**Kick-off: electric survey aircraft that takes off and lands vertically**

Our launch customer maps quarries, forests and power lines. It owns its fleet, flies it daily from unprepared ground and pays for every repair. Its multicopters run out of charge too soon, and its aeroplanes need a strip. It wants one battery-powered fixed-wing drone that rises and lands on the spot.

Targets:

- 120 aircraft a year.
- Take-off mass 17 kg with batteries and cameras.
- Payload 1.5 kg: zoom camera, thermal camera and rangefinder, with whatever steadies them. They must look all round, and from 20° above the horizon to straight down.
- One hour of survey at 20 m/s on a charge, plus three minutes of hover.
- Peak lift in hover at least 1.4 times the weight, for gusts.
- Span no more than 3.8 m, to get out of small clearings. Packed for a van, no piece longer than 1.8 m.
- 3 g in flight and on landing. At least 50 mm of air under the cameras when it stands.
- 0 to 40 °C, parked in full sun.
- 44 V supply. The customer keeps its chargers for six-cell, 22 V packs.

Two people rig it with hex keys, often in a hurry. Whatever breaks in a rough landing must come off and be replaced in the field without soldering, and lifting parts must not fit in the wrong place. Anyone beside the aircraft, or at the radio, must be able to cut power to all motors even if the autopilot has hung.

Making cost should stay under €12,000 without the cameras, and tooling must pay for itself within two years.

We have our own machining, sheet metal, plastics forming, moulding, printing, composites and electronics assembly, and regular suppliers for castings, extrusions, tube, motors and avionics.

**Design reasoning**

**One hour, and no runway**

The hour decides the layout. I size lift for 19.5 kg, because my running mass estimate already stands there. Four rotors then carry 19.5 × 9.81 / 4 = 48 N each. With 560 mm propellers the ideal power is 430 W a rotor and the shaft power about 590 W. With the losses in motors and controllers, all four draw roughly 64 A from 44 V. A pure multicopter with 25 Ah would last 25 / 64 h = 23 minutes, so I need a wing.

Tilting the lift motors would save a separate cruise motor. But each tilt hinge would carry full thrust in hover, and it is one more thing to break on rough ground. I choose four fixed lift rotors on two booms, and a fifth motor for cruise.

That motor could push from the tail. It weighs 0.4 kg, and moving it 1.44 m aft would send the 5.4 kg of batteries 0.4 × 1.44 / 5.4 = 107 mm further forward, through the nose bulkhead. So it pulls from the nose. Its axis is 252 mm above the floor and the blades reach 248 mm, which leaves 4 mm. The propeller therefore folds: a torsion spring draws each blade back with about 0.04 N m, and rotation flings it open. It must not run while the aircraft stands on its legs. So the autopilot is set to start it only after the climb and to brake it before the descent, and nobody may stand at the nose while the main switch is on.

The wing has 0.91 m², so 19.5 kg needs a lift coefficient of 0.85 at 20 m/s. A 3.4 m wing in two halves would give pieces of 1.7 m plus a 140 mm joiner, over the 1.8 m limit. I split it in three, 555 mm from the centre. Each outer panel is then about 1.29 m long with its joiner, and the booms bolt on just inboard of the break.

**Rotors close to everything**

The rotors stand 930 mm apart lengthwise and 1,060 mm across. The front discs pass about 45 mm from the cruise propeller's circle. The rear discs overlap the trailing edge by 24 mm in plan, less than 20 mm above it. That keeps the booms short, but how far blades and wing flex towards each other must be worked out before release, and the rear arms lengthened if they could touch.

All four lean 4° outward. That gives 48 × sin 4° × 0.465 = 1.6 N m of yaw moment a rotor, in the same sense as its 1.38 N m of reaction torque, so yaw control more than doubles for 0.2% of lift.

Hover takes 1.38 N m on average, and 1.38 × 480 / 465 = 1.42 at the rear rotors, as the balance point lies 15 mm aft, against the motor's rated 1.45. The 75 N peak takes 1.38 × 75 / 48 = 2.16 N m against 2.2. The boom is a 28.6 × 1.6 mm 6061 tube. At its front bolt the peak thrust makes 75 × 0.42 = 31.5 N m, or about 59 MPa across the bolt hole. The arms are bought carbon tubes, 30 × 27 mm.

Arms are what a bad landing breaks, so each unplugs: one threaded collar, one blind-mate connector. Two pins in the socket enter keyways in the plug before thread or contacts meet. They stand 60, 90, 120 or 150° apart, one angle for each corner, so an arm fits only its own place. A greased O-ring keeps the collar from shaking loose. The pin holes are reamed 0.02 mm under size, to keep their grip in the heat. The motor controller lies inside the arm, with its fins under a window in the rotor's wash.

**Skins at 120 a year**

There are fourteen large shells and skins. In carbon laminate they would be lighter, but that is 1,680 lay-ups a year, and the cost aim does not carry the hours. Injection tools of this size would not pay back in two years. I vacuum-form PC-ABS, 1.5 mm thick for the fuselage and 0.9 mm for wing and tail, trim it on a router and paint it white against the sun.

Such skin is soft, so the loads go elsewhere. Carbon tubes carry bending, laser-cut plywood ribs hold the section, and 1.5 mm plywood stringers divide the skin into narrow bays. I estimate 4.2 MPa in the upper skin at 3 g and buckling at 6.6 MPa.

At 3 g an outer panel lifts about 178 N, 0.52 m beyond the break: 93 N m. The joiner is a 19.05 × 3 mm 7075 tube with a section modulus of 529 mm³, so it sees 176 MPa. It slides in the carbon centre spar, where bare aluminium would corrode, so it is hard-anodised. At the fuselage the 24 × 19.2 mm centre spar takes about 205 N m if I ignore the skins and the wing's own weight: 256 MPa. Half its plies lie at 45°, so each centre wing gets a proof load of 205 N m before it flies.

Complex small pieces (hardpoints, tips, covers, servo frames, pods) are sintered PA12 and need no tools. Ailerons and elevators are cut from one hollow profile.

**Standing on three points**

A bent bow of 6.35 mm 7075 makes the front legs, and the ventral fin is the rear foot. With the balance point about 15 mm behind the rotors' centre, the front feet carry 73%. At 3 g that is 208 N each, 184 mm outside the bolts: 38 N m on a net 25 mm of width, or 228 MPa in bending. The feet also stand 88 mm ahead of the bow's middle, which adds some 60 MPa of shear, so the bow works at about half of yield. Four M5 screws release the bow. Two plywood frames lead its load into the fuselage sides.

**Small axes**

An aileron of 629 × 48 mm needs about 551 Pa × 0.030 m² × 0.048 m × 0.3 = 0.24 N m at 30 m/s, with 0.3 as an assumed hinge coefficient. The servo gives 0.35 rated and 1 N m at stall, through a 1:1 linkage. The elevators and rudder are shorter and use the same servo.

Cruise draws an estimated 14 A, or 616 W. At 60% overall efficiency that is 18 N of thrust at 20 m/s. With 85% motor efficiency the shaft gets about 520 W, which stays within the rated 1.0 N m above 5,000 rpm; the speed in cruise is still to be measured.

Pan and tilt each use the same direct-drive cartridge: a 0.1 N m motor on two 17 × 26 × 5 mm bearings. A 0.5 kg drum that is 10 mm out of balance needs 0.05 N m. A slip ring makes pan endless. The gimbal hangs on four silicone balls of 3 N/mm. With 1 kg it bounces at √(12,000 / 1) / 2π = 17 Hz, a quarter of the rotors' 68 Hz.

**Power and wiring**

Two 22 V packs, linked in series by a 200 A fuse, feed a solid-state main switch; the sum of peaks is 190 A. Each motor controller has its own 50 A fuse. The switch conducts only while a loop through a button at the end of the tail and a contact in the command radio is closed, and the autopilot has no part in it. Connectors sit at the joints of wing, panels, booms, arms and tailplane. Each low-voltage rail leaves the board by a plug that fits no other.

**Building and mending it**

Bulkheads, deck and carbon longerons are bonded into a frame and fitted with electronics. The frame goes into the left shell and the right shell closes it. The cruise motor enters through the battery bay, and leaves the same way. Legs, tail and gimbal follow, then the centre wing. The packs go in unplugged before the booms, since their weight steadies the aircraft; the outer panels follow the arms, and door, propellers and hatch come last. The feet are only 416 mm apart, so the first panel is propped until the second is on. Servos come out from under two-screw covers. A dented skin is bonded in and means a new panel or fuselage, a cost that the customer has yet to accept.

**Check against the brief**

Four changes are not yet in the model below: lift motors with a higher rated torque, plugs on all the gimbal's leads and a rear foot that can be unscrewed, which must be in it before release, and cameras that look out between nose and wing, which need trial pictures first.

- Mass 17 kg: missed, about 19.5 kg before cables. This is partly the price of formed plastic in place of laminate, but all fourteen skins weigh only about 3 kg, so laminate alone would not save 2.5 kg. Will the customer accept the higher mass?
- Payload 1.5 kg: missed by the lift motors' rating, and the gimbal is to be tested. The fitted gimbal and cameras come to about 1 kg; at 1.5 kg the dampers sag 1.2 mm and hover torque rises to 1.42 N m on average and 1.46 at the rear rotors, and 0.5 kg of cables would bring even the average to the rated 1.45. The lift motors need a higher rated torque.
- Camera travel: met, endless pan, 30° up to 110° down. Camera view: missed straight ahead and astern, where the belly hides everything more than about 7° above the horizon and the legs and ventral fin stand in the picture, and abeam, where the wing hides everything above about 9°. A lower ball needs much longer legs; will the customer turn the aircraft for such views, until the cameras look out between nose and wing? Propeller circles cross that view too, so trial pictures must come first.
- One hour: to be tested. 80% of 25 Ah, less 3.2 Ah for hover, gives 72 minutes at 14 A.
- Peak lift: met by the ratings. With 75 N at the rear rotors, balance allows 75 × 450 / 480 = 70 N at the front ones, so 291 / 191 = 1.52 before cables, and still 1.4 at 21.2 kg.
- Span: met, 3.40 m. Longest piece: met, the fuselage at 1.62 m.
- 3 g in flight and on landing: calculated as above, to be tested.
- Air under the cameras: met, 58 mm unloaded and about 54 mm once legs and dampers give under the weight.
- 0 to 40 °C in sun: to be tested.
- 44 V: met, 2 × 22.2 = 44.4 V. Existing chargers: met in voltage, since each six-cell pack charges alone; whether their plugs fit the packs' keyed ones must be asked, or an adapter lead made.
- Rigging with hex keys: met, 14 hex-socket screws hold wing, booms, outer panels, tailplane and hatch, and the arms' collars turn by hand.
- Field exchange: met for arms, legs, booms, tailplane halves, outer panels and servos; not shown for the gimbal, which six screws release from above but whose leads are not all shown with the plugs that they need; missed for the fuselage skins, a cost I must put to the customer, and for the rear foot, whose fin is bonded to the tail. Fin and spar must be screwed on instead; how the screws then carry the side load of a landing into the 1.5 mm wall of the tail cone has to be worked out.
- No lifting part in the wrong place: met. The arms fit only their own booms. With one screw spacing the propellers would fit any lift motor, so clockwise ones have their screws 18 mm apart and anticlockwise ones 14 mm. Their motors sit on bolt circles of 30 and 25 mm, and the side screws of the mounts stand 180 and 150° apart in the arms. The booms would fit either side, so the left one has its bolts 175 mm apart and the right one 180 mm. The tailplane halves would also fit the other side upside down, so both tongues lie 1 mm above mid-thickness, and a wrong one meets its pocket 2 mm off. So does an outer panel turned over, as its tongue lies 1 mm above the spar. This adds a second version of motor, mount, arm tubes, boom and tailplane root and more kinds of spares.
- Independent stop: met by the circuit, by hand and, while the link holds, by radio. On one flank of the tail boom the button would be out of reach from the other, so it sits in the end of the tail, where either side can reach it, √(587² + 530²) − 280 = 511 mm from the rear discs and with no wing plug in the loop. No spanner reaches a nut in there, so it is bonded in.
- Cost and two-year payback of the tooling: not costed. Parts, hours and the forming and extrusion tools must be priced over 240 aircraft before release. Formed skins, laser-cut plywood, printed fittings and one shared flap profile serve it.

design.py (build123d, millimetres) builds the pieces and their assembly, and ends with product, the parts list, where each made piece names the folder of its shop programs. Its other words: bodies: what moves as one, the first standing still; joins: how the copies of a body hold; joints: a tree, each at 0 in the pose drawn; stops: copies that meet at the end of a range; loops: pins that close a linkage; springs: their two ends; cables: drawn only; order: each copy with the way it comes from, and how far; show: about six seconds of the product at work; yearly: how many are made in a year; spec: the ratings, loads, sizes and flows of such a product; drives: what moves each axis; tools: tool points with their payload; balances: it walks, flies, swims or balances. Part 1 of 5:

FILE: design.py
"""Electric VTOL survey drone: four lift rotors on two booms, a folding nose propeller, a cruciform tail and a camera ball.

+x points to the nose and +y to the left wing; x = 0 lies midway between the rotors. Of two copies the first is the left one.
"""

import functools
import math
from bisect import bisect
from collections import namedtuple

from build123d import *


GLUE, FULL_GLUE = 0.15, 0.19  # bond line; and where a formed skin comes out thickest
RIM = 0.09  # half of the bond line between two formed halves
SEAM = 0.3  # gap round hatches and covers
SHELL = 1.5  # wall of the fuselage and of printed covers
SKIN = 0.9  # wall of wings and tail
RIB = 3  # plywood ribs
FRAME = 4  # plywood bulkheads
PLATE = 3
SHEET = 3.04  # aluminium plates
SOLE = 2  # rubber under the feet
CLEAR = {2: 2.4, 2.2: 2.7, 2.5: 2.7, 2.9: 3.4, 3: 3.4, 4: 4.5, 5: 5.5}  # clearance hole of each screw
PILOT = {2.2: 1.75, 2.9: 2.3}  # hole for each tapping screw
INSERT = {3: 6, 5: 8}  # length of each brass insert; its hole is 1 over the thread
DOWEL, REAMED = 3, 0.03  # dowel pins; play of a reamed hole on its pin
SOCKET_PIN_HOLE, NECK_DOWEL_HOLE = DOWEL - 0.02, DOWEL - 0.03  # reamed under size, so that aluminium and PA12 grip their ISO 2338 m6 pins even when hot
SLEEVE, WASHER = (8, 5.3), (10, 5.3, 1)  # each M5 bolt of wing and booms clamps a metal sleeve onto its insert, and no plastic

# Fuselage. Rows: x, half width, belly, back, widest line, fullness (2 is an ellipse)
HULL = ((-1052, 15, 241, 291, 266, 2.2), (-950, 26, 233, 297, 267, 2.3), (-820, 35, 224, 301, 264, 2.4), (-700, 44, 216, 316, 264, 2.5),
        (-550, 57, 206, 335, 266, 2.6), (-400, 70, 197, 351, 268, 2.7), (-240, 81, 187, 370, 272, 2.9), (-100, 86, 181, 391, 274, 3),
        (0, 86, 178, 395, 274, 3), (190, 83, 176, 374, 268, 3), (300, 74, 179, 354, 262, 2.8), (380, 62, 186, 334, 257, 2.6),
        (440, 48, 201, 311, 254, 2.3), (486, 31, 221, 283, 252, 2))
HULL_DRAFT = 3.5  # each half leans in from the keel and the spine
TAIL_END, NOSE_X, THRUST_Z = HULL[0][0], HULL[-1][0], HULL[-1][4]
TAIL_SEAM, TAIL_LAP = -782, 14  # the tail cone is a piece of its own
ROUTED = 7  # inside corners of the shells' cut-outs
SILL_Z = 349.5  # the wing lies on this edge
FAIRING_X, HATCH_X = (-242, 36), 326  # wing fairing and battery hatch
FAIRING_RIBS = (-16, 16)
FAIRING_EDGE = ((-236, 57.5), (-200, 54), (-140, 50.5), (-80, 46), (-20, 40.5), (10, 39), (40, 41))  # x, half width: on the wing it ends 1 thick, and the bond's fillet fairs it in
TOP_OPENING = ((FAIRING_X[0], 420), (FAIRING_X[0], SILL_Z), (60, SILL_Z), (97, 357), (HATCH_X, 305), (HATCH_X, 420))
HATCH_SCREW_X, HATCH_SEAT_Z, HATCH_POST_Z = 318, 346, 339
DOOR_X, DOOR_Z, DOOR_R, DOOR_LEDGE = (-205, 45), (222, 320), 20, 13  # right side only
DOOR_SCREWS = ((-85, 18.5), (-198, 10), (-85, -26), (38, -10))  # x, angle above the widest line
DOOR_VENT = (-15, 302, 36, 7)  # x, z, length, height
WELL_X, WELL_Z, WELL_BORE = (-116, 16), 204, 110  # belly panel round the camera
GEAR_X, GEAR_Z, GEAR_LAP = (172, 216), 190, 8  # belly recess of the leg bow
GEAR_LAP_HALF, GEAR_SEAT_HALF = 57.5, (54.5, 52)  # the gear block's sides end blunt: half width of its lap, and of its seat at the rear and the front
INLETS, INLET_D = ((345, 24), (359, 22), (373, 20)), 9  # air for packs and boards, under the nose: x, y
MOTOR_INLETS, MOTOR_INLET_D = ((463, 58), (463, 30)), 14  # ram air for the cruise motor, ahead of its bell: x, angle above the widest line
OUTLET = (-816, 260, 36, 16)  # cooling air leaves the tail cone: x, z, length, height
BUTTON_Z, BUTTON_D, BUTTON_WALL = 262, 12, 8  # stop button in the end of the tail, within reach from either side; it is bonded into this wall
GRIP_X, GRIP_Y, GRIP_Z = (232, 260), (3, 21), 352  # two finger wells in the hatch
SEAM_STRIP = (24, 0.5)  # bridges keel and spine inside the two halves

# Frame inside the fuselage
BULKHEAD_X = {"nose": 327, "front gear": GEAR_X[1] + GEAR_LAP, "rear gear": GEAR_X[0] - GEAR_LAP - FRAME, "front": 66, "rear": -222, "boom": -420, "tail": -600}  # rear faces
LONGERON_D, LONGERON_Y, LONGERON_Z = 10, 22, 262
DECK_HALF, TENON, DECK_TENON_Y, TRAY_TENON_Y = 72, 20, 50, 22
TRAY_Z = 196
PACK, PACK_X, PACK_PLAY = (206, 91, 66), 100, 1.5  # 6S 25 Ah; its rear face; room on each side
PACK_PLUG, PACK_PLUG_AT, PACK_SOCKET_L = (48, 28, 15), (30, 341), 13  # mated; y and z above the packs, under the hatch
PACK_SOCKET_HOLES = ((-17.5, -9), (17.5, -9))  # y, z from its middle
PACK_LEADS, MAIN_LEAD_D = (96, 56), 7.5  # x and z at which the 6 AWG leads leave a pack's side; the upper pack lies on its back
UPPER_STOP, UPPER_STOP_Z = 20, 304  # a block on the bulkhead before and behind the upper pack
FUSE, FUSE_Z, FUSE_HOLES = (14, 50, 24), 252, ((-30, -6), (30, -6))
STRAP_X, STRAP_W, STRAP_T = (140, 250), 20, 1.2
BOARD, BOARD_X, BOARD_LIFT = (70, 116, 2), 27, 8
BOARD_HOLES = tuple((x * (BOARD[0] / 2 - 5), y * (BOARD[1] / 2 - 5)) for x in (-1, 1) for y in (-1, 1))
BOARD_PLUGS = {"battery": (24, 0), "front left": (24, 32), "front right": (24, -32), "rear left": (24, 20.5), "rear right": (24, -20.5), "cruise": (24, 43.5), "servos": (24, -43.5),
               "24 V": (-30, -27), "12 V": (-30, 7), "5 V": (-30, 41), "standby": (-8, 15)}
TERMINAL_PITCH, TERMINAL_HOLE = 16, 1.5  # the battery's two M6 terminals, each on 25 press-fit pins
TERMINAL_PINS = [(2.54 * i, 2.54 * k) for i in (0, -1, 1, -2, 2) for k in (0, -1, 1, -2, 2)]
AUTOPILOT, AUTOPILOT_X, FOAM = (84, 44, 28), -158, 4
RADIO, RADIO_AT, RADIO_PITCH = (60, 36, 16), (-168, 50), 70
MAIN_SWITCH, SERVO_REGULATOR, POWER_UNIT_AT = (60, 24, 18), (60, 24, 14), (-62, 59)  # on the left and on the right
ISOLATOR, ISOLATOR_X = (14, 32, 8), -104
RECEIVER_D, RECEIVER_H, RECEIVER_X = 60, 16, -372
CRUISE_ESC, CRUISE_ESC_Z, CRUISE_ESC_PITCH = (16, 38, 70), 308, 56
CRUISE_WAY = (54, 232)  # y, z of the cruise cable beside the packs

# Wing and tail. In each surface u runs forward from the root's leading edge, v along the span and w upward. Rows: v, leading edge, chord
Surface = namedtuple("Surface", "rows camber tip horn notch droop", defaults=(None,) * 4)
THICK = 0.11  # of the chord
WING_X, WING_Z, INCIDENCE, DIHEDRAL = 92, 363, 2, 1
BREAK, BREAK_GAP = 555, 0.6  # the outer panels come off here
CENTRE = Surface(((-BREAK, 0, 300), (-90, 0, 324), (90, 0, 324), (BREAK, 0, 300)), 0.03)
OUTER = Surface(((0, 0, 300), (1025, -22, 218)), 0.03, ((1049, -31, 208), (1073, -58, 179), (1097, -101, 135), (1121, -155, 80), (1145, -217, 16)), 665, (-270, 364), 4.8)
TAILPLANE = Surface(((0, 0, 214), (316, -60, 154)), 0, ((332, -68, 146), (348, -91, 123), (364, -133, 81), (380, -198, 16)), 54, (-34, 263), 0)
FIN = Surface(((0, 0, 226), (178, -95, 162)), 0, ((190, -104, 155), (202, -120, 141), (214, -158, 105), (226, -240, 25)), 75, (-62, 105), 0)
VENTRAL = Surface(((SOLE, -766, 62), (232, -678, 163)), 0)
TAILPLANE_AT, FIN_AT = (-852, 24, 295), (-823, 0, 312)
VENTRAL_SPAR_X, VENTRAL_SPAR_Z, FIN_SPAR_D = -790, (120, 290), 8
FIN_SPAR_X, FIN_SPAR_Y = 96, (-135, 76)  # ahead of the rudder's hinge, and along it
TAIL_JOINER_U, TAIL_JOINER_D, TAIL_JOINER_L, TAIL_TONGUE_U, TAIL_SLEEVE = -62, 10, 320, -140, 140
SPAR_U, SPAR_W = -90, 7
CENTRE_SPAR, OUTER_SPAR, TIP_SPAR = (24, 19.2), (22, 19.2), (19, 17.5)  # carbon tubes with half their plies at 45 degrees: outside, bore
OUTER_SPAR_END, TIP_SPAR_V = 565, (500, 905)
JOINER_D, JOINER_WALL, JOINER_LEG, JOINER_R = 19.05, 3, 140, 300
JOINER_PIN_V = 120  # a cross pin sets the joiner's depth and keeps its bend upright
ROOT_RIB, CENTRE_RIBS, BOOM_RIB, OUTER_RIBS = 90, (200, 360), 514, (190, 375, 560, 735, 900)
PANEL_ROOT = 8  # thickness of a panel's root rib
# the upper skin carries 4.2 MPa at 3 g and buckles at 6.6
STRINGER, STRINGER_LAP = (1.5, 9), 3  # aircraft plywood, halved into the ribs
UPPER_STRINGERS, LOWER_STRINGERS = (0.12, 0.24, 0.36, 0.46, 0.56, 0.66), (-0.24, -0.46, -0.66)  # fractions of the chord, negative below
# A strip inside each leading edge locates both skins and laps them by 12; a bead of thickened glue fills the trailing edge
NOSE_STRIP, FORMED_STRIP, PRINTED_STRIP = 10, 0.5, 0.8  # depth; wall in the wing and in the tail
WING_BOLTS, WING_BOLT_Y = ((-50, 7), (-193, 12)), 60  # u and w of the washers
HATCH_U, HATCH_W = -46, 27.5  # rear screw of the hatch
ANTENNA_U, ANTENNA_Y, ANTENNA_H, ANTENNA_W = -110, 80, 210, 28.5
WING_PLUG, WING_PLUG_U, WING_SOCKET_W = (26, 80), -150, (-5, 17)  # blind-mate connector under the wing
WING_PLUG_NOSE, WING_PLUG_GUIDES, WING_PLUG_PITCH, WING_PLUG_SEAT = (21, 62), 71, 94, -12  # two rows, with size 8 contacts at 7.5; guide pins; screws; w of the flange
PANEL_PLUG, PANEL_PLUG_U, WAY_W = (16, 12, 9), -118, 8  # and at each break
TAIL_PLUG_U = -96  # and at each root of the tailplane
BOOM_WAYS_U = (-137, -150)  # the cables of the front and the rear arm
TONGUE, TONGUE_U, LOCK_IN, LOCK_SEAT = (14, 15, 6), -185, 8, 5.3  # holds a panel's incidence, and takes its lock screw
STROBE, STROBE_AT = (12, 44), (-112, 346)
AIRSPEED = (18, 24, 9)
PITOT_AT = (-54, CENTRE_RIBS[1] - AIRSPEED[1] / 2 - 0.1)  # left wing, against a rib and outside the propellers' wash
PITOT_D, PITOT_REACH, PITOT_BLOCK, PITOT_FLANGE, PITOT_SCREWS = 6, 110, 9, (-2.4, -SKIN), ((0, -8), (0, 8))  # its flange is screwed to a block on the rib

# Control surfaces. In each hinge frame x runs forward, y along the hinge from the horn, and the linkage lies at -z
FLAP, FLAP_NOSE, FLAP_GAP, FLAP_CAP = 48, 6.3, 1, 1.5
HINGE_D, HINGE_IN = 3, 9
STIFFENER, STIFFENER_IN = (10, 9), 10  # carbon tube in each aileron's nose
MID_HINGE_Y, MID_BUSH, MID_SLOT, MID_LUG = -12, 24, (4.76, -4), (4, 5)  # a third bearing beside each aileron's horn: bush, slot's width and floor, lug's tenon
COVE, WEB_X, WEB_T, SKIN_CORNER = 4.5, 7.5, 3, 3.5
LINK, CRANK, CLEVIS_PIN, PUSHROD = 60, 20, 2, 35  # a parallelogram, 1:1
SERVO_X, SERVO_Y, SERVO_T = (54, 84), (5, 35), 10
SERVO_LUGS, COVER_SCREWS, SERVO_LEAD_X = ((50.5, 15), (76, 38.5)), ((50.5, 34), (83, -7)), 74
SERVO_WINDOW = ((46, 88), (-12, 43))
SERVO_PLUG, SERVO_PLUG_Y = (8, 2.7), (-2, 9)  # the usual three-pin servo plug, at 2.54 pitch
HOOD = ((47.5, 9, 18), (60, 9, 18), (70, 8, 16), (77, 5.5, 11), (81, 2, 4))  # blister over the servo's arm: x, half width, depth

# Booms. In each arm's frame the motor stands on z and x points away from the wing; in its joint's frame z does, from the socket's mouth
BOOM_Y, BOOM_Z, ROTOR_X, CANT = 530, 334, 465, 4
PROP_ANGLES = (-72, -53, 0, -78)  # front left, front right, rear left, rear right
PYLON = ((-205, 17, 317, 351, 334, 2), (-165, 20, 316, 359, 342, 2), (-60, 23, 315, 366, 348, 2), (50, 21, 316, 362, 344, 2), (93, 17, 317, 351, 334, 2))
BOOM_TUBE, BOOM_BOLTS_X, BOOM_BOLT_Z = (28.575, 1.6), ((45, -130), (45, -135)), 316  # bolts of the left and the right boom, so that each fits only its own side
BOOM_SLEEVE_L = 40
PYLON_PLUG, PYLON_PLUG_X, PYLON_SOCKET_Z, BOOM_SLOT = (40, 14), -55, (4.5, 26), (36.2, 10.2, 4)  # blind-mate connector between boom and wing, and its slot in the tube
ARM_TUBE, ARM_START = (30, 27), 26
COLLAR_THREAD, COLLAR_PITCH = 33, 1.5  # the collar's thread passes over the O-ring without touching it
SOCKET_L, PLUG_NOSE, PLUG_TAIL, PLUG_BORE, NOSE_BORE, CONNECTOR_FLANGE = 53, -36, 50, 21, 19, 1.5
SOCKET_FLOOR = PLUG_NOSE - 2 * CONNECTOR_FLANGE - 0.2
# Two pins in each socket enter the plug's keyways 19 from home, before the thread (13) and the connector (7). Each corner has its own angle between them
KEY_Z, KEY_SPREADS, KEYWAY = -18, (60, 90, 120, 150), (DOWEL + 0.1, 10.8, -15.5)  # keyway: width, radius of its floor, end
SOCKET_PIN_Z, ARM_PIN_Z = -66, 33  # dowels clock the bonded socket and plug in their tubes
# Turned pieces: (z, diameter) along the outside, then along the bore
BOOM_SOCKET = (((-78, 24.4), (-77.5, 25.2), (-SOCKET_L, 25.2), (-SOCKET_L, 33), (-52.5, 34), (-15, 34), (-15, 30.8), (-12, 30.8), (-12, COLLAR_THREAD), (-1, COLLAR_THREAD), (0, 31)),
               ((-78, 22), (-77.5, PLUG_BORE), (SOCKET_FLOOR, PLUG_BORE), (SOCKET_FLOOR, 25), (-0.5, 25), (0, 26)))
ARM_PLUG = (((PLUG_NOSE, 23.9), (PLUG_NOSE + 0.5, 24.94), (0, 24.94), (0, 29.6), (0.3, 30.2), (20, 30.2), (20, 28), (ARM_START, 28), (ARM_START, 26.7), (PLUG_TAIL - 0.5, 26.7), (PLUG_TAIL, 25.7)),
            ((PLUG_NOSE, 20), (PLUG_NOSE + 0.5, NOSE_BORE), (-12, NOSE_BORE), (-12, PLUG_BORE), (PLUG_TAIL - 0.5, PLUG_BORE), (PLUG_TAIL, 22)))
COLLAR = (((-14, 35), (-13.5, 36), (24.5, 36), (25.5, 34)),
          ((-14, 34), (-13.5, COLLAR_THREAD), (0, COLLAR_THREAD), (0, 33.4), (4, 33.4), (4, 31.4), (5.8, 30.4), (20, 30.4), (20, 28.2), (25.5, 28.2)))
DRAG_GROOVE, DRAG_RING = (9, 11.1), (28, 1.5)  # an O-ring, squeezed 20% under the collar, keeps it from shaking loose; it goes in greased, over a lead-in of 16 degrees
LIFT_ESC_Z, LIFT_ESC_SCREWS, LIFT_ESC_FINS, FIN_WINDOW = (52, 120), (58, 114), (66, 106), 12  # its fins stand in the rotor's wash, under a window on top of the arm
MOTOR_PLUG = (13, 11)  # body and nose; it passes through the mount
MOUNT_X, MOUNT_W, MOUNT_H, MOUNT_T, MOUNT_FILLET, MOUNT_BORES = (-75, -45, -39, 16), 30, 28, 7, 3, (17, 13.5)  # spigot, flange and plate, which nods at over 170 Hz
MOUNT_SCREW_X, POD_SCREW_X, POD_SEAT, POD_NOSE_SCREW = -52, -68, 17, (46, 3)  # four screws clock the mount in the arm, and two of them hold the pod
MOTOR_PCD, MOTOR_Z = 30, MOUNT_T - MOUNT_H / 2  # 4 x M4, the usual base of 62 mm and 41 mm outrunners
BELL_D, BELL_H, MOTOR_BASE, LIFT_STATOR, PROP_SEAT, PROP_HUB = 68, 36, 5.5, (62, 20), 41, 8
# Clockwise and anticlockwise rotors have their own hole patterns, so that no propeller, motor or mount fits an arm of the other hand
SENSES, SPINS = ("Clockwise", "Anticlockwise"), (0, 1, 1, 0)  # and the sense of each rotor
PROP_PITCHES, LIFT_PCDS, MOUNT_TURNS = (18, 14), (MOTOR_PCD, 25), ((90, -90), (75, -75))
POD = ((-80, 16.6, -16.6, 16.6, 0, 2), (-62, 19.5, -17.5, 19, 0, 2.1), (-45, 28, -18, 26, -2, 2.6), (-25, 39, -18, 31, -4, 3.5), (0, 43, -18, 32, -5, 4),
       (25, 39, -18, 31, -6, 3.5), (42, 27, -17, 22, -7, 2.6), (54, 13, -14, 3, -8, 2.2), (59, 4, -11, -5, -8, 2))
POD_VENT, POD_STATIONS = 40, 28
POD_NOSE_LIP = 9.5  # the front lip of the nose screw's well ends blunt
# Blades: radius, chord, pitch angle, thickness, rise
LIFT_BLADE = ((11, 18, 0, 6, 0), (40, 36, 18, 6, 3), (80, 52, 19, 5, 5), (140, 44, 13, 4, 5), (200, 33, 10, 3, 5), (255, 21, 8, 2, 6), (280, 10, 7, 1.2, 7))
CRUISE_BLADE = ((3, 7.6, 0, 6, 0), (20, 12, 8, 5.5, 1), (45, 24, 20, 5, 6), (85, 34, 21, 4, 11), (130, 33, 16, 3, 11), (175, 25, 13, 2, 6), (215, 7, 11, 1.2, -1))

# Cruise drive. In its frame z points forward from the nose's rim, and the yoke lies along x
YOKE_ANGLE, FOLD = 45, 67
FIREWALL_D, FIREWALL_Z, NOSE_RING = 52, -6, 12
CRUISE_BELL, CRUISE_BELL_Z, SHAFT_D, SHAFT_END, SHAFT_FLAT = 50, (-64, -26), 6, 31, 2.5
YOKE, YOKE_Z, BLADE_R, BLADE_ROOT, HEEL, BLADE_PIN = (76, 16, 10), 4, 33, 8, 6, 3.1  # the fork takes the usual 8 mm root on the plain shank of an M3 screw
SPINNER_SEAT, SPINNER_SLOT = 38, (YOKE[1] + 0.2, YOKE_Z + YOKE[2] + 0.3)  # the screw's head; width and floor of the yoke's slot
DRIVER_D, SHAFT_WASHER = 11, (12, 6.4, 1.6)  # a lock nut clamps the yoke against the shaft's collar
# A torsion spring folds each blade with 0.04 N m, twice its weight's moment, so that only a spinning blade is open
SPRING_WIRE, SPRING_R, SPRING_COILS, SPRING_PITCH, SPRING_BEND, SPRING_PRELOAD, SPRING_ARBOR = 0.9, 4, 8, 1, 2, 70, 10
SPRING_WASHER = (9, 3.2, 0.8)  # ISO 7093 M3: wider than the coil, it keeps the spinning spring on its spacer
SPRING_Y, SPRING_TIPS, SPRING_FINGER = 8.8, (4.5, -2), (14, 3.3)  # the coil's inner end; y of the tips on yoke and blade; where it bears on the blade
SPINNER = (((1.5, 61), (24, 40), (43, 9)), ((1.5, 56), (12, 47), (26, 22), (26, 6.1), (SHAFT_END, 6.1), (SHAFT_END, CLEAR[3]), (SPINNER_SEAT, CLEAR[3]), (SPINNER_SEAT, 6.1), (43, 6.1)))

# Legs
BOW_X, BOW_Z, BOW_T, BOW_W, BOW_FLAT, BOW_R, BOW_ANGLE = 194, 184, 6.35, 36, 42, 38, 49
LEG_L, LEG_SWEEP, LEG_TIP, LEG_TAB = 205, 88, 18, 16
BOW_BOLTS = tuple((x, y) for x in (-10, 10) for y in (-24, 24))
GEAR_PLATE = (40, 66)  # the bow is bolted through the gear block into this plate
FOOT, FOOT_Y = (40, 24), 208

# Camera gimbal. In the ball's frame x is the line of sight and y the tilt axis
BALL_AT, BALL_R, PAN_ANGLE = (-50, 0, 124), 66, -50
DRUM_HALF, DRUM_FACE, DRUM_WALL, CHEEK_Y, NECK_R, NECK_TOP, NECK_WAY = 38, 52, 3, 39, 48, 76, 71
LID_R, LID_SCREWS, CHEEK_SCREWS = 51.3, ((0, 46), (-46, 0), (0, -46)), ((-16, 67), (16, 67))  # x, z
IDLER_Y, SHELF_Z = 43, 2
CHEEK_W = 53  # beside the neck each cheek's edges end 1 thick
CHEEK_DOWELS, CHEEK_DOWEL_Y = ((-21.5, 72), (21.5, 72)), 32.5  # x, z; inner end
TILT_STOP_R, TILT_STOP_ANGLE = 23, 50  # a lug meets a rib 7 degrees beyond each end of the tilt's range, and saves the leads
Camera = namedtuple("Camera", "x y z lens window screws")
ZOOM = Camera((-32, 32), (-30, 6), (-36, SHELF_Z), 26, 30, ((-24, -12), (0, -20)))
THERMAL = Camera((8, 34), (-3, 23), (SHELF_Z + PLATE, 31), 18, 22, ((14, 8), (28, 8)))
RANGEFINDER = Camera((8, 34), (10, 31), (-18, SHELF_Z), 14, 18, ((14, 27), (28, 27)))
# One drive cartridge serves pan and tilt; z runs from its output flange. Seats: 6803 bearings, 17 x 26 x 5
BEARING, BEARINGS_Z, STATOR_D, STATOR_Z, STACK = (17, 26, 5), (6, 29), 40, 16, 8
BEARING_SEAT, JOURNAL = BEARING[1] + 0.03, BEARING[0] - 0.03  # room for retaining compound
OUTPUT_PCD, HOUSING_PCD, FLANGE_D, FLANGE_Z, CAP_Z, COVER_Z, DRIVER_Z, LEAD_R = 23, 52, 58, 27, 33, 44, 39.5, 18
DRIVE_SHAFT = (((0, 29.4), (0.3, 30), (3.7, 30), (4, 29.4), (4, 19.5), (6, 19.5), (6, JOURNAL), (34, JOURNAL), (34, 16.2), (35.1, 16.2), (35.1, JOURNAL), (38.1, JOURNAL), (38.5, 16.2)),
               ((0, 13.6), (0.5, 12.6), (38, 12.6), (38.5, 13.6)))
DRIVE_HOUSING = (((4.8, 45), (5.3, 46), (FLANGE_Z, 46), (FLANGE_Z, FLANGE_D), (30, FLANGE_D)),
                 ((4.8, 24), (6, 24), (6, BEARING_SEAT), (11, BEARING_SEAT), (11.4, 26.8), (11.4, 38.6), (STATOR_Z, 38.6), (STATOR_Z, 40.05), (29.6, 40.05), (30, 40.85)))
DRIVE_CAP = (((28.5, 39.4), (28.8, 40), (30, 40), (30, FLANGE_D), (CAP_Z, FLANGE_D), (CAP_Z, 31), (35.2, 31)), ((28.5, 26.8), (28.9, BEARING_SEAT), (34, BEARING_SEAT), (34, 24), (35.2, 24)))
DRIVE_SPACER = (((0, 19.8), (5, 19.8)), ((0, 17.1), (5, 17.1)))
IDLER_STUB = (((-7, 24), (-5, 24), (-5, 19.5), (0, 19.5), (0, JOURNAL), (5.1, JOURNAL), (5.6, 16)), ((-7, 12), (-6.5, 11), (5.1, 11), (5.6, 12)))  # z from the idler bearing's inner face
IDLER_SEAT = (((-1, 31), (5.5, 31)), ((-1, 27.6), (-0.6, 26.8), (5.5, 26.8)))
IDLER_RING, IDLER_GROOVE = (BEARING[1], 1.5), (28.5, (1.5, 3.5))  # the third bearing floats 0.4 each way in an O-ring, and follows the drive's axis
PAN_COVER_SCREWS, PAN_COVER_EAR, PAN_COVER_WAYS = ((-26, 0), (26, 0)), 3.5, ((15, 0), (0, 15))
SLIP_RING_HOLE = 13.5  # the capsule floats in the cover, so that only the shaft centres it
GIMBAL_PLATE_D, DAMPER, DAMPER_R = 104, 15, 43  # on four hollow silicone balls of 3 N/mm the gimbal bounces at 17 Hz, a quarter of the rotors' speed
CATCHES, CATCH_L, CATCH_HOLE, CATCH_WASHER = ((-35, 0), (35, 0)), 20, 9, (12, 3.2, 1)  # two headed posts stand free in the deck, and hold it if the dampers tear
PAN_Z = BALL_AT[2] + NECK_TOP
DECK_Z = PAN_Z + CAP_Z + SHEET + DAMPER
DECK_TOP = DECK_Z + PLATE


# ---------------------------------------------------------------- features, for use inside a BuildPart

CUT, KEEP = Mode.SUBTRACT, Mode.INTERSECT
HERE = Location()
FAR = (-2000, 2000)


def span(size, middle=0):
    return middle - size / 2, middle + size / 2


def wider(limits, by):
    return limits[0] - by, limits[1] + by


def middle(limits):
    return (limits[0] + limits[1]) / 2


def circle_of(count, pcd, start=45):
    return [(pcd / 2 * math.cos(a), pcd / 2 * math.sin(a)) for a in (math.radians(start + 360 * k / count) for k in range(count))]


def block(x, y, z, mode=Mode.ADD, at=HERE):
    """A box between limits."""
    with Locations(at * Pos(middle(x), middle(y), middle(z))):
        Box(x[1] - x[0], y[1] - y[0], z[1] - z[0], mode=mode)


def posts(d, z, places=((0, 0),), mode=Mode.ADD, at=HERE):
    """Round bosses along z, between two heights."""
    with Locations(*[at * Pos(x, y, middle(z)) for x, y in places]):
        Cylinder(d / 2, abs(z[1] - z[0]), mode=mode)


def holes(d, z, places=((0, 0),), at=HERE):
    posts(d, z, places, CUT, at)


def pad(x, y, z, r, mode=Mode.ADD, at=HERE):
    """A box with rounded upright corners."""
    with BuildSketch(Plane(at * Pos(middle(x), middle(y), z[0])), mode=Mode.PRIVATE) as outline:
        RectangleRounded(x[1] - x[0], y[1] - y[0], r)
    extrude(outline.sketch, z[1] - z[0], dir=Plane(at).z_dir, mode=mode)


def window(x, y, r):
    """A rounded opening in a sketch."""
    with Locations((middle(x), middle(y))):
        RectangleRounded(x[1] - x[0], y[1] - y[0], r, mode=CUT)


def turned(profile):
    """Revolves a turned piece's outside and bore about z."""
    with BuildSketch(Plane.XZ) as section:
        Polygon(*[(d / 2, z) for z, d in (*profile[0], *profile[1][::-1])], align=None)
    revolve(section.sketch, Axis.Z)


def for_hand(hand):
    """Mirrors a left piece into the right one."""
    if hand < 0:
        mirror(about=Plane.XZ, mode=Mode.REPLACE)


# ---------------------------------------------------------------- places

ALONG_X, ALONG_Y, ACROSS, FLIP = Rot(0, 90, 0), Rot(-90, 0, 0), Rot(90, 0, 0), Rot(180, 0, 0)  # z turned to +x, +y, -y and -z
SIDE_VIEW = Location(Plane.XZ)  # (x, z) of the aircraft, seen from the right


def opposite(place, own="y"):
    """The same place on the right side, for a mirrored piece, or one that is symmetric across its own y (or x, or z)."""
    plane, over = Plane(place), lambda v: Vector(v.X, -v.Y, v.Z)
    return Location(Plane(over(plane.origin), over(plane.x_dir) * (-1 if own == "x" else 1), over(plane.z_dir) * (-1 if own == "z" else 1)))


def both(place, own="y"):
    return [place, opposite(place, own)]


def point(place, *at):
    return [round(v, 3) for v in (place * Pos(*at)).position]


def way(place, *direction):
    return [round(v, 5) for v in ((place * Pos(*direction)).position - place.position).normalized()]


# ---------------------------------------------------------------- fuselage, pylons and pods: lofts through rows

def eased(rows, x):
    """The row at x, on smooth curves through the given ones."""
    k = min(max(bisect([row[0] for row in rows], x) - 1, 0), len(rows) - 2)
    rate = lambda i: [(b - a) / (rows[i + 1][0] - rows[i][0]) for a, b in zip(rows[i], rows[i + 1])]
    slope = lambda i: [(p + q) / 2 for p, q in zip(rate(max(i - 1, 0)), rate(min(i, len(rows) - 2)))]
    h = rows[k + 1][0] - rows[k][0]
    t = (x - rows[k][0]) / h
    return [(1 + 2 * t) * (1 - t) ** 2 * a + t * (1 - t) ** 2 * h * p + t * t * (3 - 2 * t) * b + t * t * (t - 1) * h * q for a, b, p, q in zip(rows[k], rows[k + 1], slope(k), slope(k + 1))]


def on_body(rows, x, angle):
    """A point of the left side, at an angle above the widest line, and the normal there."""
    def at(x, angle):
        _, half, low, high, mid, n = eased(rows, x)
        c, s = math.cos(math.radians(angle)), math.sin(math.radians(angle))
        r = (abs(c) ** n + abs(s) ** n) ** (-1 / n)
        lean = math.tan(math.radians(HULL_DRAFT)) * half * r * c * (rows is HULL)
        return Vector(x, half * r * c, mid + ((high - mid if s > 0 else mid - low) - lean) * r * s)
    return at(x, angle), (at(x, angle + 0.2) - at(x, angle - 0.2)).cross(at(x + 0.5, angle) - at(x - 0.5, angle)).normalized()


def body_line(rows, x, inset, side=1):
    """Half of the section at x, from keel to spine, lying inset inside the outer face."""
    def at(angle):
        p, n = on_body(rows, x, angle)
        p -= Vector(0, n.Y, n.Z) * (inset / (n.Y ** 2 + n.Z ** 2))
        return Vector(x, side * p.Y * (abs(angle) < 90), p.Z)
    points = [at(15 * k - 90) for k in range(13)]
    ends = [(at(-87) - points[0]).normalized() * (points[1] - points[0]).length, (points[-1] - at(87)).normalized() * (points[-1] - points[-2]).length]
    return Edge.make_spline(points, ends, parameters=list(range(13)), scale=False)


def body_section(rows, x, inset):
    return Wire([body_line(rows, x, inset), body_line(rows, x, inset, -1)])


def stations(first, last, count):
    return [first + (last - first) * k / count for k in range(count + 1)]


HULL_STATIONS = stations(TAIL_END, NOSE_X, 36)


@functools.cache
def hull(inset=0, x=(TAIL_END, NOSE_X)):
    """The fuselage's outer body, or the room inset inside it, over at least that stretch."""
    reach = wider(x, 130)
    return Solid.make_loft([body_section(HULL, at, inset) for at in HULL_STATIONS if reach[0] <= at <= reach[1]])


def smooth_body(rows, inset=0, x=None, count=14):
    return Solid.make_loft([body_section(rows, at, inset) for at in stations(*(x or (rows[0][0], rows[-1][0])), count)])


def on_hull(x, angle):
    """A place on the left side, with z along the outward normal."""
    at, normal = on_body(HULL, x, angle)
    return Location(Plane(at, normal.cross(Vector(0, 0, -1)), normal))


# ---------------------------------------------------------------- wing and tail: lofts through aerofoils

def row_at(surface, v):
    k = min(max(bisect([row[0] for row in surface.rows], v) - 1, 0), len(surface.rows) - 2)
    a, b = surface.rows[k], surface.rows[k + 1]
    return tuple(p + (q - p) * (v - a[0]) / (b[0] - a[0]) for p, q in zip(a, b))


def foil_point(row, camber, t):
    """The NACA four-digit section that the skins lie on; t is the root of the fraction of the chord, negative below."""
    (v, lead, chord), s = row, t * t
    half = 5 * THICK * (0.2969 * abs(t) - 0.126 * s - 0.3516 * s ** 2 + 0.2843 * s ** 3 - 0.1036 * s ** 4)
    mean = camber * (1 - ((s - 0.4) / (0.4 if s < 0.4 else 0.6)) ** 2)
    return Vector(lead - s * chord, v, (mean + math.copysign(1, t) * half) * chord)


def foil_line(row, camber, side, grow, end=1):
    """The upper (1) or lower (-1) line from the nose aft to a fraction of the chord, standing grow outside the section."""
    def at(t):
        run = (foil_point(row, camber, side * (t + 1e-4)) - foil_point(row, camber, side * (t - 1e-4))).normalized()
        return foil_point(row, camber, side * t) + (Vector(run.Z, 0, -run.X) * side if t else Vector(1, 0, 0)) * grow
    step = math.sqrt(end) / 14
    ends = [Vector(0, 0, side * abs((at(step / 20) - at(0)).Z) * 20), (at(14 * step) - at(13.95 * step)) * 20]
    return Edge.make_spline([at(k * step) for k in range(15)], ends, parameters=list(range(15)), scale=False)


def foil(row, camber, grow, end=1):
    upper, lower = foil_line(row, camber, 1, grow, end), foil_line(row, camber, -1, grow, end)
    return Wire([upper, Edge.make_line(upper @ 1, lower @ 1), lower])


def foil_height(surface, u, v, side):
    """The w of a skin's inner face."""
    row = row_at(surface, v)
    return foil_point(row, surface.camber, side * math.sqrt((row[1] - u) / row[2])).Z


def foil_body(surface, v, grow, end=1):
    """The surface between two stations: grow = SKIN is its outside, a negative grow the room inside it."""
    cuts = [v[0], *(row[0] for row in surface.rows[1:-1] if v[0] < row[0] < v[1]), v[1]]
    return Solid.make_loft([foil(row_at(surface, at), surface.camber, grow, end) for at in cuts], ruled=True)


def foil_room(surface, v, inset=GLUE):
    return foil_body(surface, v, -inset, 0.9 if inset < 0.5 else 0.8)


def on_lower_skin(surface, u, v):
    """A place on the inner face of the lower skin, with z along the inward normal."""
    at = lambda u, v: Vector(u, v, foil_height(surface, u, v, -1))
    along = at(u + 1, v) - at(u - 1, v)
    return Location(Plane(at(u, v), along, along.cross(at(u, v + 1) - at(u, v - 1))))


def hinge_frame(surface, flat=False):
    """On the hinge line at the horn; flat: its shadow on the chord plane."""
    edge = lambda v: Vector(row_at(surface, v)[1] - row_at(surface, v)[2], v, 0)
    along = (edge(surface.horn + 1) - edge(surface.horn)).normalized()
    plan = Location(Plane(edge(surface.horn), (along.Y, -along.X, 0), (0, 0, 1)))
    return plan * Pos(FLAP * math.cos(math.radians(surface.droop)), 0, 0) if flat else plan * Rot(0, -surface.droop, 0) * Pos(FLAP, 0, 0)


WING = Pos(WING_X, 0, WING_Z) * Rot(0, -INCIDENCE, 0)
PANEL_IN_WING = Pos(0, BREAK, SPAR_W) * Rot(DIHEDRAL, 0, 0) * Pos(0, BREAK_GAP, -SPAR_W)
PANEL = WING * PANEL_IN_WING
JOINERS = [WING * Rot(0, 0, turn) * Pos(side * SPAR_U, BREAK, SPAR_W) for side, turn in ((1, 0), (-1, 180))]
JOINER_PIN = Rot(DIHEDRAL, 0, 0) * Pos(0, BREAK_GAP + JOINER_PIN_V, 0) * ALONG_X
TAIL_HALF = Pos(TAILPLANE_AT) * Pos(0, GLUE, 0)
FIN_MIRRORED = Pos(FIN_AT) * ACROSS  # the fin is a right-hand surface, with its linkage on the right
FIN_PLACE = opposite(FIN_MIRRORED)
WING_TONGUE = Pos(TONGUE_U, BREAK, WAY_W)
TAIL_TONGUE = Pos(TAIL_TONGUE_U, 0, 1)  # above mid-thickness, so that neither half fits the other side upside down
PANEL_PLUG_AT = Pos(PANEL_PLUG_U, BREAK, WAY_W)
TAIL_PLUG_AT = Pos(TAIL_PLUG_U, -GLUE, 0)


def surfaces(place_on, own="y"):
    """A place on each of: left and right outer panel, left and right tailplane, fin."""
    return [*both(PANEL * place_on(OUTER), own), *both(TAIL_HALF * place_on(TAILPLANE), own), opposite(FIN_MIRRORED * place_on(FIN), own)]


def controls(local=HERE, own="y", along=lambda surface: 0):
    """The same place in each of their hinge frames, moved along the hinge."""
    return surfaces(lambda surface: hinge_frame(surface) * Pos(0, along(surface), 0) * local, own)


def cover_seats(surface):
    """Heads of a servo cover's screws."""
    plan = [(hinge_frame(surface, True) * Pos(x, y, 0)).position for x, y in COVER_SCREWS]
    return [Pos(p.X, p.Y, foil_height(surface, p.X, p.Y, -1) - SKIN + 0.25) * FLIP for p in plan]


def boom_insert(x):
    """Mouth of a boom bolt's insert in the wing, with z pointing down."""
    return Pos(x, BOOM_Y, BOOM_BOLT_Z + BOOM_SLEEVE_L) * FLIP


def radial(angle, z, r=0):
    """In an arm's joint: a place with z pointing outward; 180 degrees is the top."""
    return Rot(0, 0, angle) * Pos(r, 0, z) * ALONG_X


def key_angles(corner):
    return span(KEY_SPREADS[corner], 180)


def socket_pin_angle(corner):
    """The dowel stands upright in the boom, so its hole gives the rotor its cant."""
    return 180 + CANT * (1, -1, -1, 1)[corner]


def round_mount(x, r, turns):
    """Places round the motor mount's spigot, turned from the top."""
    return [Pos(x, 0, 0) * Rot(turn, 0, 0) * Pos(0, 0, r) for turn in turns]


def nose_frame(surface):
    """On the leading edge at v = 0, with y along it and z forward."""
    (v0, u0, _), (v1, u1, _) = surface.rows[0], surface.rows[-1]
    return Location(Plane((0, 0, 0), (0, 0, -1), (v1 - v0, u0 - u1, 0)))


def stringer_edge(surface, fraction, v):
    """The middle of a stringer's bonded edge."""
    side, row = math.copysign(1, fraction), row_at(surface, v)
    corners = [foil_point(row, surface.camber, side * math.sqrt(s)) for s in span(STRINGER[0] / row[2], abs(fraction))]
    return Vector(middle([corner.X for corner in corners]), v, side * (min(side * corner.Z for corner in corners) - GLUE))


ARMS = [place for end in (0, 180) for place in both(Pos(0, BOOM_Y, BOOM_Z) * Rot(-CANT, 0, 0) * Rot(0, 0, end) * Pos(ROTOR_X, 0, 0))]
ARM_REACH = [ROTOR_X - abs(end) - SOCKET_L for end in (PYLON[-1][0], PYLON[0][0]) for _ in range(2)]
ARM_JOINTS = [arm * Pos(-reach, 0, 0) * ALONG_X for arm, reach in zip(ARMS, ARM_REACH)]
ROTORS = [arm * Pos(0, 0, MOTOR_Z) * Rot(0, 0, angle) for arm, angle in zip(ARMS, PROP_ANGLES)]
PYLON_PLUG_AT = Pos(PYLON_PLUG_X, 0, BOOM_Z + BOOM_TUBE[0] / 2)
MOUNT_SCREWS, POD_SCREWS = [round_mount(MOUNT_SCREW_X, ARM_TUBE[0] / 2, turns) for turns in MOUNT_TURNS], round_mount(POD_SCREW_X, POD_SEAT, (0, 180))
PROP_HOLES = [circle_of(2, pitch, 90 * spin) for spin, pitch in enumerate(PROP_PITCHES)]
KEY_PINS = [joint * radial(key_angles(k)[n], KEY_Z, KEYWAY[1] + 0.2) for n in range(2) for k, joint in enumerate(ARM_JOINTS)]
NOSE = Pos(NOSE_X, 0, THRUST_Z) * ALONG_X
PROPELLER = NOSE * Rot(0, 0, -180 + YOKE_ANGLE)
BLADE_HINGES = [PROPELLER * Rot(0, 0, a) * Pos(BLADE_R, 0, YOKE_Z + YOKE[2] / 2) for a in (0, 180)]
BALL = Pos(BALL_AT) * Rot(0, 0, PAN_ANGLE)
PAN = Pos(BALL_AT[0], 0, PAN_Z)
PAN_OUTPUT = PAN * Rot(0, 0, PAN_ANGLE)
TILT_IN_BALL = Pos(0, -DRUM_HALF, 0) * ACROSS
TILT = BALL * TILT_IN_BALL
BOW = Pos(BOW_X, 0, BOW_Z)
LEG = Pos(0, BOW_FLAT, -BOW_T - BOW_R) * Rot(-BOW_ANGLE, 0, 0) * Pos(0, 0, BOW_R)  # in the bow: y runs down the left leg's underside
FOOT_AT = Pos(BOW_X + LEG_SWEEP, FOOT_Y, 0)
BOARD_AT = Pos(BOARD_X, 0, DECK_TOP + BOARD_LIFT)
DAMPERS = [(BALL_AT[0] + x, y) for x, y in circle_of(4, 2 * DAMPER_R)]
RADIO_SCREWS = [(x, side * RADIO_AT[1]) for side in (1, -1) for x in span(RADIO_PITCH, RADIO_AT[0])]
POWER_UNIT_SCREWS = [(x, side * POWER_UNIT_AT[1]) for side in (1, -1) for x in span(RADIO_PITCH, POWER_UNIT_AT[0])]
WING_BOLT_SEATS = [WING * Pos(u, y, w) for u, w in WING_BOLTS for y in (WING_BOLT_Y, -WING_BOLT_Y)]
WING_INSERT_DROP = 20
DOOR_SEATS = [opposite(on_hull(*at)) for at in DOOR_SCREWS]
HATCH_SEATS = [Pos(HATCH_SCREW_X, 0, HATCH_SEAT_Z), WING * Pos(HATCH_U, 0, HATCH_W)]
HATCH_INSERT_DROP = HATCH_SEAT_Z - HATCH_POST_Z
LOCKS = [*both(WING * WING_TONGUE * Pos(0, -LOCK_IN, 0)), *both(TAIL_HALF * TAIL_TONGUE * Pos(0, -LOCK_IN, 0))]
RIGHT_PANEL, RIGHT_TAIL_HALF = opposite(PANEL), opposite(TAIL_HALF)
BOOMS = both(Pos(0, BOOM_Y, 0))
PYLON_PLUGS = [boom * PYLON_PLUG_AT for boom in BOOMS]
DRIVES, DRIVE_OUTPUTS = [PAN, TILT], [PAN_OUTPUT, TILT]
TRAY_TOP, RECEIVER_Z = TRAY_Z + PLATE, LONGERON_Z + LONGERON_D / 2 + PLATE
PITOT = WING * on_lower_skin(CENTRE, *PITOT_AT)
STROBES = both(PANEL * on_lower_skin(OUTER, *STROBE_AT))
ANTENNAS = both(WING * Pos(ANTENNA_U, ANTENNA_Y, ANTENNA_W))
WING_PLUG_AT = WING * Pos(WING_PLUG_U, 0, 0)
WING_PLUG_SCREWS = [(0, y) for y in span(WING_PLUG_PITCH)]
BUTTON = Pos(TAIL_END, 0, BUTTON_Z) * ALONG_X * FLIP
PACK_SOCKETS = [Pos(BULKHEAD_X["front"] + FRAME, side * PACK_PLUG_AT[0], PACK_PLUG_AT[1]) for side in (-1, 1)]  # of the lower and the upper pack
FUSE_AT = Pos(BULKHEAD_X["front"] + FRAME, 0, FUSE_Z)
CRUISE_ESC_AT = Pos(BULKHEAD_X["nose"] + FRAME, 0, CRUISE_ESC_Z) * ACROSS
IDLER = BALL * Pos(0, IDLER_Y, 0) * ALONG_Y
BLADE_SCREWS = [place * Pos(0, -YOKE[1] / 2, 0) * ACROSS for place in BLADE_HINGES]
BLADE_WASHERS = [place * Pos(0, 0, -YOKE[1] - SPRING_ARBOR) * FLIP for place in BLADE_SCREWS]
PANEL_SCREWS = [*(socket * Pos(3, y, z) * ALONG_X for socket in PACK_SOCKETS for y, z in PACK_SOCKET_HOLES), *(FUSE_AT * Pos(3, y, z) * ALONG_X for y, z in FUSE_HOLES)]


# ================================================================ fuselage

def side_outline(corners, grow=0):
    """An opening as seen from the side, with the router's corners."""
    with BuildSketch() as outline:
        Polygon(*corners, align=None)
        fillet(outline.vertices(), ROUTED)
        if grow:
            offset(amount=grow)
    return outline.sketch


def belly_notch(x, z, grow=0):
    return side_outline(((x[0], 150), (x[1], 150), (x[1], z), (x[0], z)), grow)


def door_outline(grow=0):
    with BuildSketch() as outline:
        with Locations((middle(DOOR_X), middle(DOOR_Z))):
            RectangleRounded(DOOR_X[1] - DOOR_X[0] + 2 * grow, DOOR_Z[1] - DOOR_Z[0] + 2 * grow, DOOR_R + grow)
    return outline.sketch


def through_side(outline, y=(-120, 120)):
    """The prism of a side view's outline."""
    return Solid.extrude((Pos(0, y[0], 0) * SIDE_VIEW * outline).face(), (0, y[1] - y[0], 0))


def shell_openings(side):
    return [side_outline(TOP_OPENING), belly_notch(WELL_X, WELL_Z), belly_notch(GEAR_X, GEAR_Z), *([door_outline()] if side < 0 else [])]


def shell_blank(side):
    """One half as it comes off the forming tool."""
    def ring(x):
        outer, inner = body_line(HULL, x, 0, side), body_line(HULL, x, SHELL, side)
        return Wire([outer, Edge.make_line(outer @ 1, inner @ 1), inner, Edge.make_line(inner @ 0, outer @ 0)])
    with BuildPart() as blank:
        add(Solid.make_loft([ring(x) for x in HULL_STATIONS[3:]]))
        block((TAIL_SEAM + RIM, 500), sorted((RIM * side, 120 * side)), FAR, KEEP)
    return blank.part


def motor_inlets(side):
    return [both(on_hull(*at))[side < 0] for at in MOTOR_INLETS]


def fuselage_half(side):
    with BuildPart() as shell:
        add(shell_blank(side))
        for opening in shell_openings(side):
            add(through_side(opening), mode=CUT)
        holes(INLET_D, (170, 215), [(x, side * y) for x, y in INLETS])
        for place in motor_inlets(side):
            holes(MOTOR_INLET_D, (-6, 3), at=place)
    return shell.part


def make_left_shell():
    return fuselage_half(1)


def make_right_shell():
    return fuselage_half(-1)


# From and to x, and whether it lies under the spine
SEAM_STRIPS = {"Rear keel strip": ((TAIL_SEAM + TAIL_LAP + 1, WELL_X[0] - 8), False), "Middle keel strip": ((WELL_X[1] + 8, BULKHEAD_X["rear gear"] - 1), False),
               "Front keel strip": ((BULKHEAD_X["front gear"] + FRAME + 1, NOSE_X - NOSE_RING - 1), False),
               "Rear spine strip": ((TAIL_SEAM + TAIL_LAP + 1, FAIRING_X[0] - 1), True), "Front spine strip": ((BULKHEAD_X["nose"], NOSE_X - NOSE_RING - 1), True)}


def seam_strip(name):
    """A flat strip of glass laminate, as it lies sprung into the bulkheads' notches."""
    x, spine = SEAM_STRIPS[name]
    with BuildPart() as strip:
        add(hull(SHELL + GLUE))
        block(x, span(SEAM_STRIP[0]), (THRUST_Z, 420) if spine else (150, THRUST_Z), KEEP)
        add(hull(SHELL + GLUE + SEAM_STRIP[1]), mode=CUT)
    return strip.part


def under_wing_top():
    """All that lies below the upper face of the wing's root."""
    top = foil_line((-120, *CENTRE.rows[1][1:]), CENTRE.camber, 1, SKIN + GLUE).moved(WING)
    corners = [top @ 1, top @ 1 + Vector(-1, 0, 0), top @ 1 + Vector(-1, 0, -40), top @ 0 + Vector(0, 0, -50), top @ 0]
    return Solid.extrude(Face(Wire([top, *(Edge.make_line(a, b) for a, b in zip(corners, corners[1:]))])), (0, 240, 0))


def top_cover(x, wall=SHELL):
    """A stretch of the fuselage's back, inside the top opening; the wing is not yet cut from it."""
    add(hull(0, x))
    add(through_side(side_outline(TOP_OPENING, -GLUE)), mode=KEEP)
    block(x, FAR, FAR, KEEP)
    add(hull(wall, x), mode=CUT)


def make_wing_fairing():
    x = (FAIRING_X[0] - 1, FAIRING_X[1])
    with BuildPart() as ribs:  # they stand on the wing
        for y in FAIRING_RIBS:
            block((FAIRING_X[0] + 14, FAIRING_X[1]), (y - SHELL, y + SHELL), (SILL_Z + 1, 400))
        add(hull(SHELL, x), mode=KEEP)
    with BuildPart() as margins:
        add(under_wing_top().moved(Pos(0, 0, 2 * SHELL)))
        with BuildSketch(Plane.XY.offset(SILL_Z - 50)):
            with BuildLine():
                sides = [Spline(*[(at, side * half) for at, half in FAIRING_EDGE]) for side in (1, -1)]
                for end in (0, 1):
                    Line(sides[0] @ end, sides[1] @ end)
            make_face()
        extrude(amount=100, dir=(0, 0, 1), mode=CUT)
    with BuildPart() as fairing:
        top_cover(x, 2 * SHELL)
        add(ribs.part)
        add(under_wing_top(), mode=CUT)
        add(margins.part, mode=CUT)
    return fairing.part


def make_hatch():
    x = (FAIRING_X[1] + SEAM, HATCH_X + 1)
    with BuildPart() as bosses:
        for seat in HATCH_SEATS:
            posts(11, (-HATCH_INSERT_DROP, 10), at=seat)
        pad(wider(GRIP_X, SHELL), span(2 * (GRIP_Y[1] + SHELL)), (GRIP_Z - SHELL, 400), 5 + SHELL)
        add(hull(SHELL / 2, x), mode=KEEP)
    with BuildPart() as hatch:
        top_cover(x)
        add(bosses.part)
        add(under_wing_top(), mode=CUT)
        for seat in HATCH_SEATS:
            holes(CLEAR[3], (-12, 0), at=seat)
            holes(6.5, (0, 12), at=seat)
        for side in (1, -1):
            pad(GRIP_X, sorted(side * y for y in GRIP_Y), (GRIP_Z, 400), 5, CUT)
    return hatch.part

def make_hatch_post():
    with BuildPart() as post:
        block((HATCH_SCREW_X - 6, BULKHEAD_X["nose"]), span(16), (HATCH_POST_Z - 14, HATCH_POST_Z))
        chamfer(post.edges().filter_by(Axis.Y).group_by(Axis.Z)[0].sort_by(Axis.X)[0], 4)
        holes(4, (HATCH_POST_Z - 8, HATCH_POST_Z), [(HATCH_SCREW_X, 0)])
    return post.part


def make_door():
    with BuildPart() as door:
        add(hull(0, DOOR_X))
        add(through_side(door_outline(-2 * SEAM), (-120, 0)), mode=KEEP)
        add(hull(SHELL, DOOR_X), mode=CUT)
        with BuildSketch(Plane.XZ):
            with Locations(DOOR_VENT[:2]):
                SlotOverall(*DOOR_VENT[2:])
        extrude(amount=120, mode=CUT)
        for seat in DOOR_SEATS:
            holes(CLEAR[3], (-4, 2), at=seat)
    return door.part


def make_door_frame():
    with BuildPart() as frame:
        add(hull(SHELL + GLUE, DOOR_X))
        add(through_side(door_outline(8), (-120, 0)), mode=KEEP)
        add(hull(SHELL + 2.2, DOOR_X), mode=CUT)
        add(through_side(door_outline(-DOOR_LEDGE)), mode=CUT)
        for seat in DOOR_SEATS:
            posts(9, (-10, -2.5), at=seat)
            holes(4, (-11, 0), at=seat)
    return frame.part


def make_camera_well():
    with BuildPart() as lap:
        add(hull(SHELL + GLUE, WELL_X))
        add(through_side(belly_notch(WELL_X, WELL_Z, 7)), mode=KEEP)
    with BuildPart() as tube:
        posts(WELL_BORE + 2 * SHELL, (170, WELL_Z + 10), [BALL_AT[:2]])
        add(hull(SHELL, WELL_X), mode=KEEP)
    with BuildPart() as well:
        add(hull(0, WELL_X))
        add(through_side(belly_notch(WELL_X, WELL_Z, -SEAM)), mode=KEEP)
        add(lap.part)
        add(hull(2 * SHELL, WELL_X), mode=CUT)
        add(tube.part)
        holes(WELL_BORE, (160, 230), [BALL_AT[:2]])
    return well.part


def make_gear_block():
    with BuildPart() as lap:
        add(hull(SHELL + GLUE, GEAR_X))
        block(wider(GEAR_X, GEAR_LAP - GLUE), span(2 * GEAR_LAP_HALF), (150, TRAY_Z), KEEP)
    with BuildPart() as seat:
        add(hull(0, GEAR_X))
        add(through_side(belly_notch(GEAR_X, GEAR_Z, -SEAM)), mode=KEEP)
        with BuildSketch(Plane.XY.offset(150)):
            left = list(zip(GEAR_X, GEAR_SEAT_HALF))
            Polygon(*[(x, -y) for x, y in left], *left[::-1], align=None)
        extrude(amount=TRAY_Z - 150, mode=KEEP)
        add(lap.part)
        block(span(BOW_W + 2 * SEAM), FAR, (-20, 0), CUT, BOW)
        pad(span(GEAR_PLATE[0] + 2 * GLUE, BOW_X), span(GEAR_PLATE[1] + 2 * GLUE), (TRAY_Z - BOW_T, TRAY_Z + 1), 6 + GLUE, CUT)
        holes(CLEAR[5], (0, 20), BOW_BOLTS, BOW)
    return seat.part


def make_gear_plate():
    with BuildPart() as plate:
        pad(span(GEAR_PLATE[0]), span(GEAR_PLATE[1]), (0, BOW_T), 6)
        pad(span(20), span(30), (0, BOW_T), 6, CUT)
        holes(5, (0, BOW_T), BOW_BOLTS)
    return plate.part


def make_wing_saddle():
    x, top = (BULKHEAD_X["rear"] + FRAME, BULKHEAD_X["front"]), SILL_Z + 5
    with BuildPart() as saddle:
        for y in (WING_BOLT_Y, -WING_BOLT_Y):
            block(x, span(4, y), (SILL_Z - 16, top))
            block(x, span(34, math.copysign(WING_BOLT_Y + 9, y)), (SILL_Z - 2, top))
        for end in ((x[0], x[0] + 3), (x[1] - 3, x[1])):
            block(end, span(2 * WING_BOLT_Y), (SILL_Z - 12, top))
        block(span(WING_PLUG[0] + 6, WING_PLUG_U), span(2 * WING_BOLT_Y), (WING_PLUG_SEAT - INSERT[3] - 1, 0), at=WING)
        for seat in WING_BOLT_SEATS:
            posts(15, (-WING_INSERT_DROP - 11, -10), at=seat)
        add(hull(SHELL + GLUE, x), mode=KEEP)
        add(foil_body(CENTRE, (-89, 89), SKIN + 0.02).moved(WING), mode=CUT)
        for seat in WING_BOLT_SEATS:
            holes(6, (-40, 0), at=seat)
            holes(SLEEVE[0] + 0.3, (-WING_INSERT_DROP, 0), at=seat)  # the sleeves locate the wing
        block(span(WING_PLUG[0] + 2), span(WING_PLUG[1] + 2), (-30, 5), CUT, WING_PLUG_AT)
        block(span(WING_PLUG[0] + 2), span(WING_PLUG_PITCH + 12), (WING_PLUG_SEAT, 5), CUT, WING_PLUG_AT)
        holes(4, (-30, 0), WING_PLUG_SCREWS, WING_PLUG_AT)
    return saddle.part


def bulkhead(name, windows=(), rounds=(), tenons=(), top=None, bay=False):
    """windows: limits in y and z; rounds: y, z, diameter; tenons: y and underside; bay: open for the packs."""
    x = BULKHEAD_X[name]
    outline = lambda inset: min((Plane.YZ.offset(at).to_local_coords(Face(body_section(HULL, at, inset))) for at in (x, x + FRAME)), key=lambda face: face.area)
    with BuildSketch() as notches:  # for the seam strips
        Rectangle(SEAM_STRIP[0] + 1, 900)
        add(outline(SHELL + GLUE + SEAM_STRIP[1] + 0.05), mode=CUT)
    with BuildPart() as frame:
        with BuildSketch(Plane.YZ.offset(x)):
            add(outline(SHELL + GLUE))
            if not bay:
                add(notches.sketch, mode=CUT)
            if top:
                with Locations((0, top + 50)):
                    Rectangle(300, 100, mode=CUT)
            if bay:
                with Locations((0, TRAY_Z + 100)):
                    Rectangle(PACK[1] + 2 * PACK_PLAY, 200, mode=CUT)
            for y, z in windows:
                window(y, z, 10)
            for y, z, d in rounds:
                with Locations((y, z)):
                    Circle(d / 2, mode=CUT)
            for y, z in tenons:
                with Locations((y, z + PLATE / 2), (-y, z + PLATE / 2)):
                    Rectangle(TENON + 0.2, PLATE + 0.2, mode=CUT)
        extrude(amount=FRAME, dir=(1, 0, 0))
    return frame.part


LONGERON_HOLES = [(y, LONGERON_Z, LONGERON_D + 0.2) for y in (-LONGERON_Y, LONGERON_Y)]
CRUISE_ESC_SCREWS = [(y, CRUISE_ESC_Z) for y in span(CRUISE_ESC_PITCH)]


def make_nose_bulkhead():
    """The cruise motor comes out through its window."""
    return bulkhead("nose", [(span(98), (212, 286))], [(y, z, CLEAR[3]) for y, z in CRUISE_ESC_SCREWS], [(TRAY_TENON_Y, TRAY_Z)])


def gear_bulkhead(name):
    """Leads the landing load from the gear block up into the fuselage's sides."""
    return bulkhead(name, rounds=[(y, CRUISE_WAY[1], 16) for y in span(2 * CRUISE_WAY[0] - 4)], top=316, bay=True)


def make_front_gear_bulkhead():
    return gear_bulkhead("front gear")


def make_rear_gear_bulkhead():
    return gear_bulkhead("rear gear")


def make_front_bulkhead():
    screws = [(place.position.Y, place.position.Z, CLEAR[3]) for place in PANEL_SCREWS]
    upper = [(sorted((side * UPPER_STOP / 2, side * 66)), (266, 324)) for side in (1, -1)]
    return bulkhead("front", [*upper, (span(110), (210, 238))], screws, [(TRAY_TENON_Y, TRAY_Z), (DECK_TENON_Y, DECK_Z)], SILL_Z)
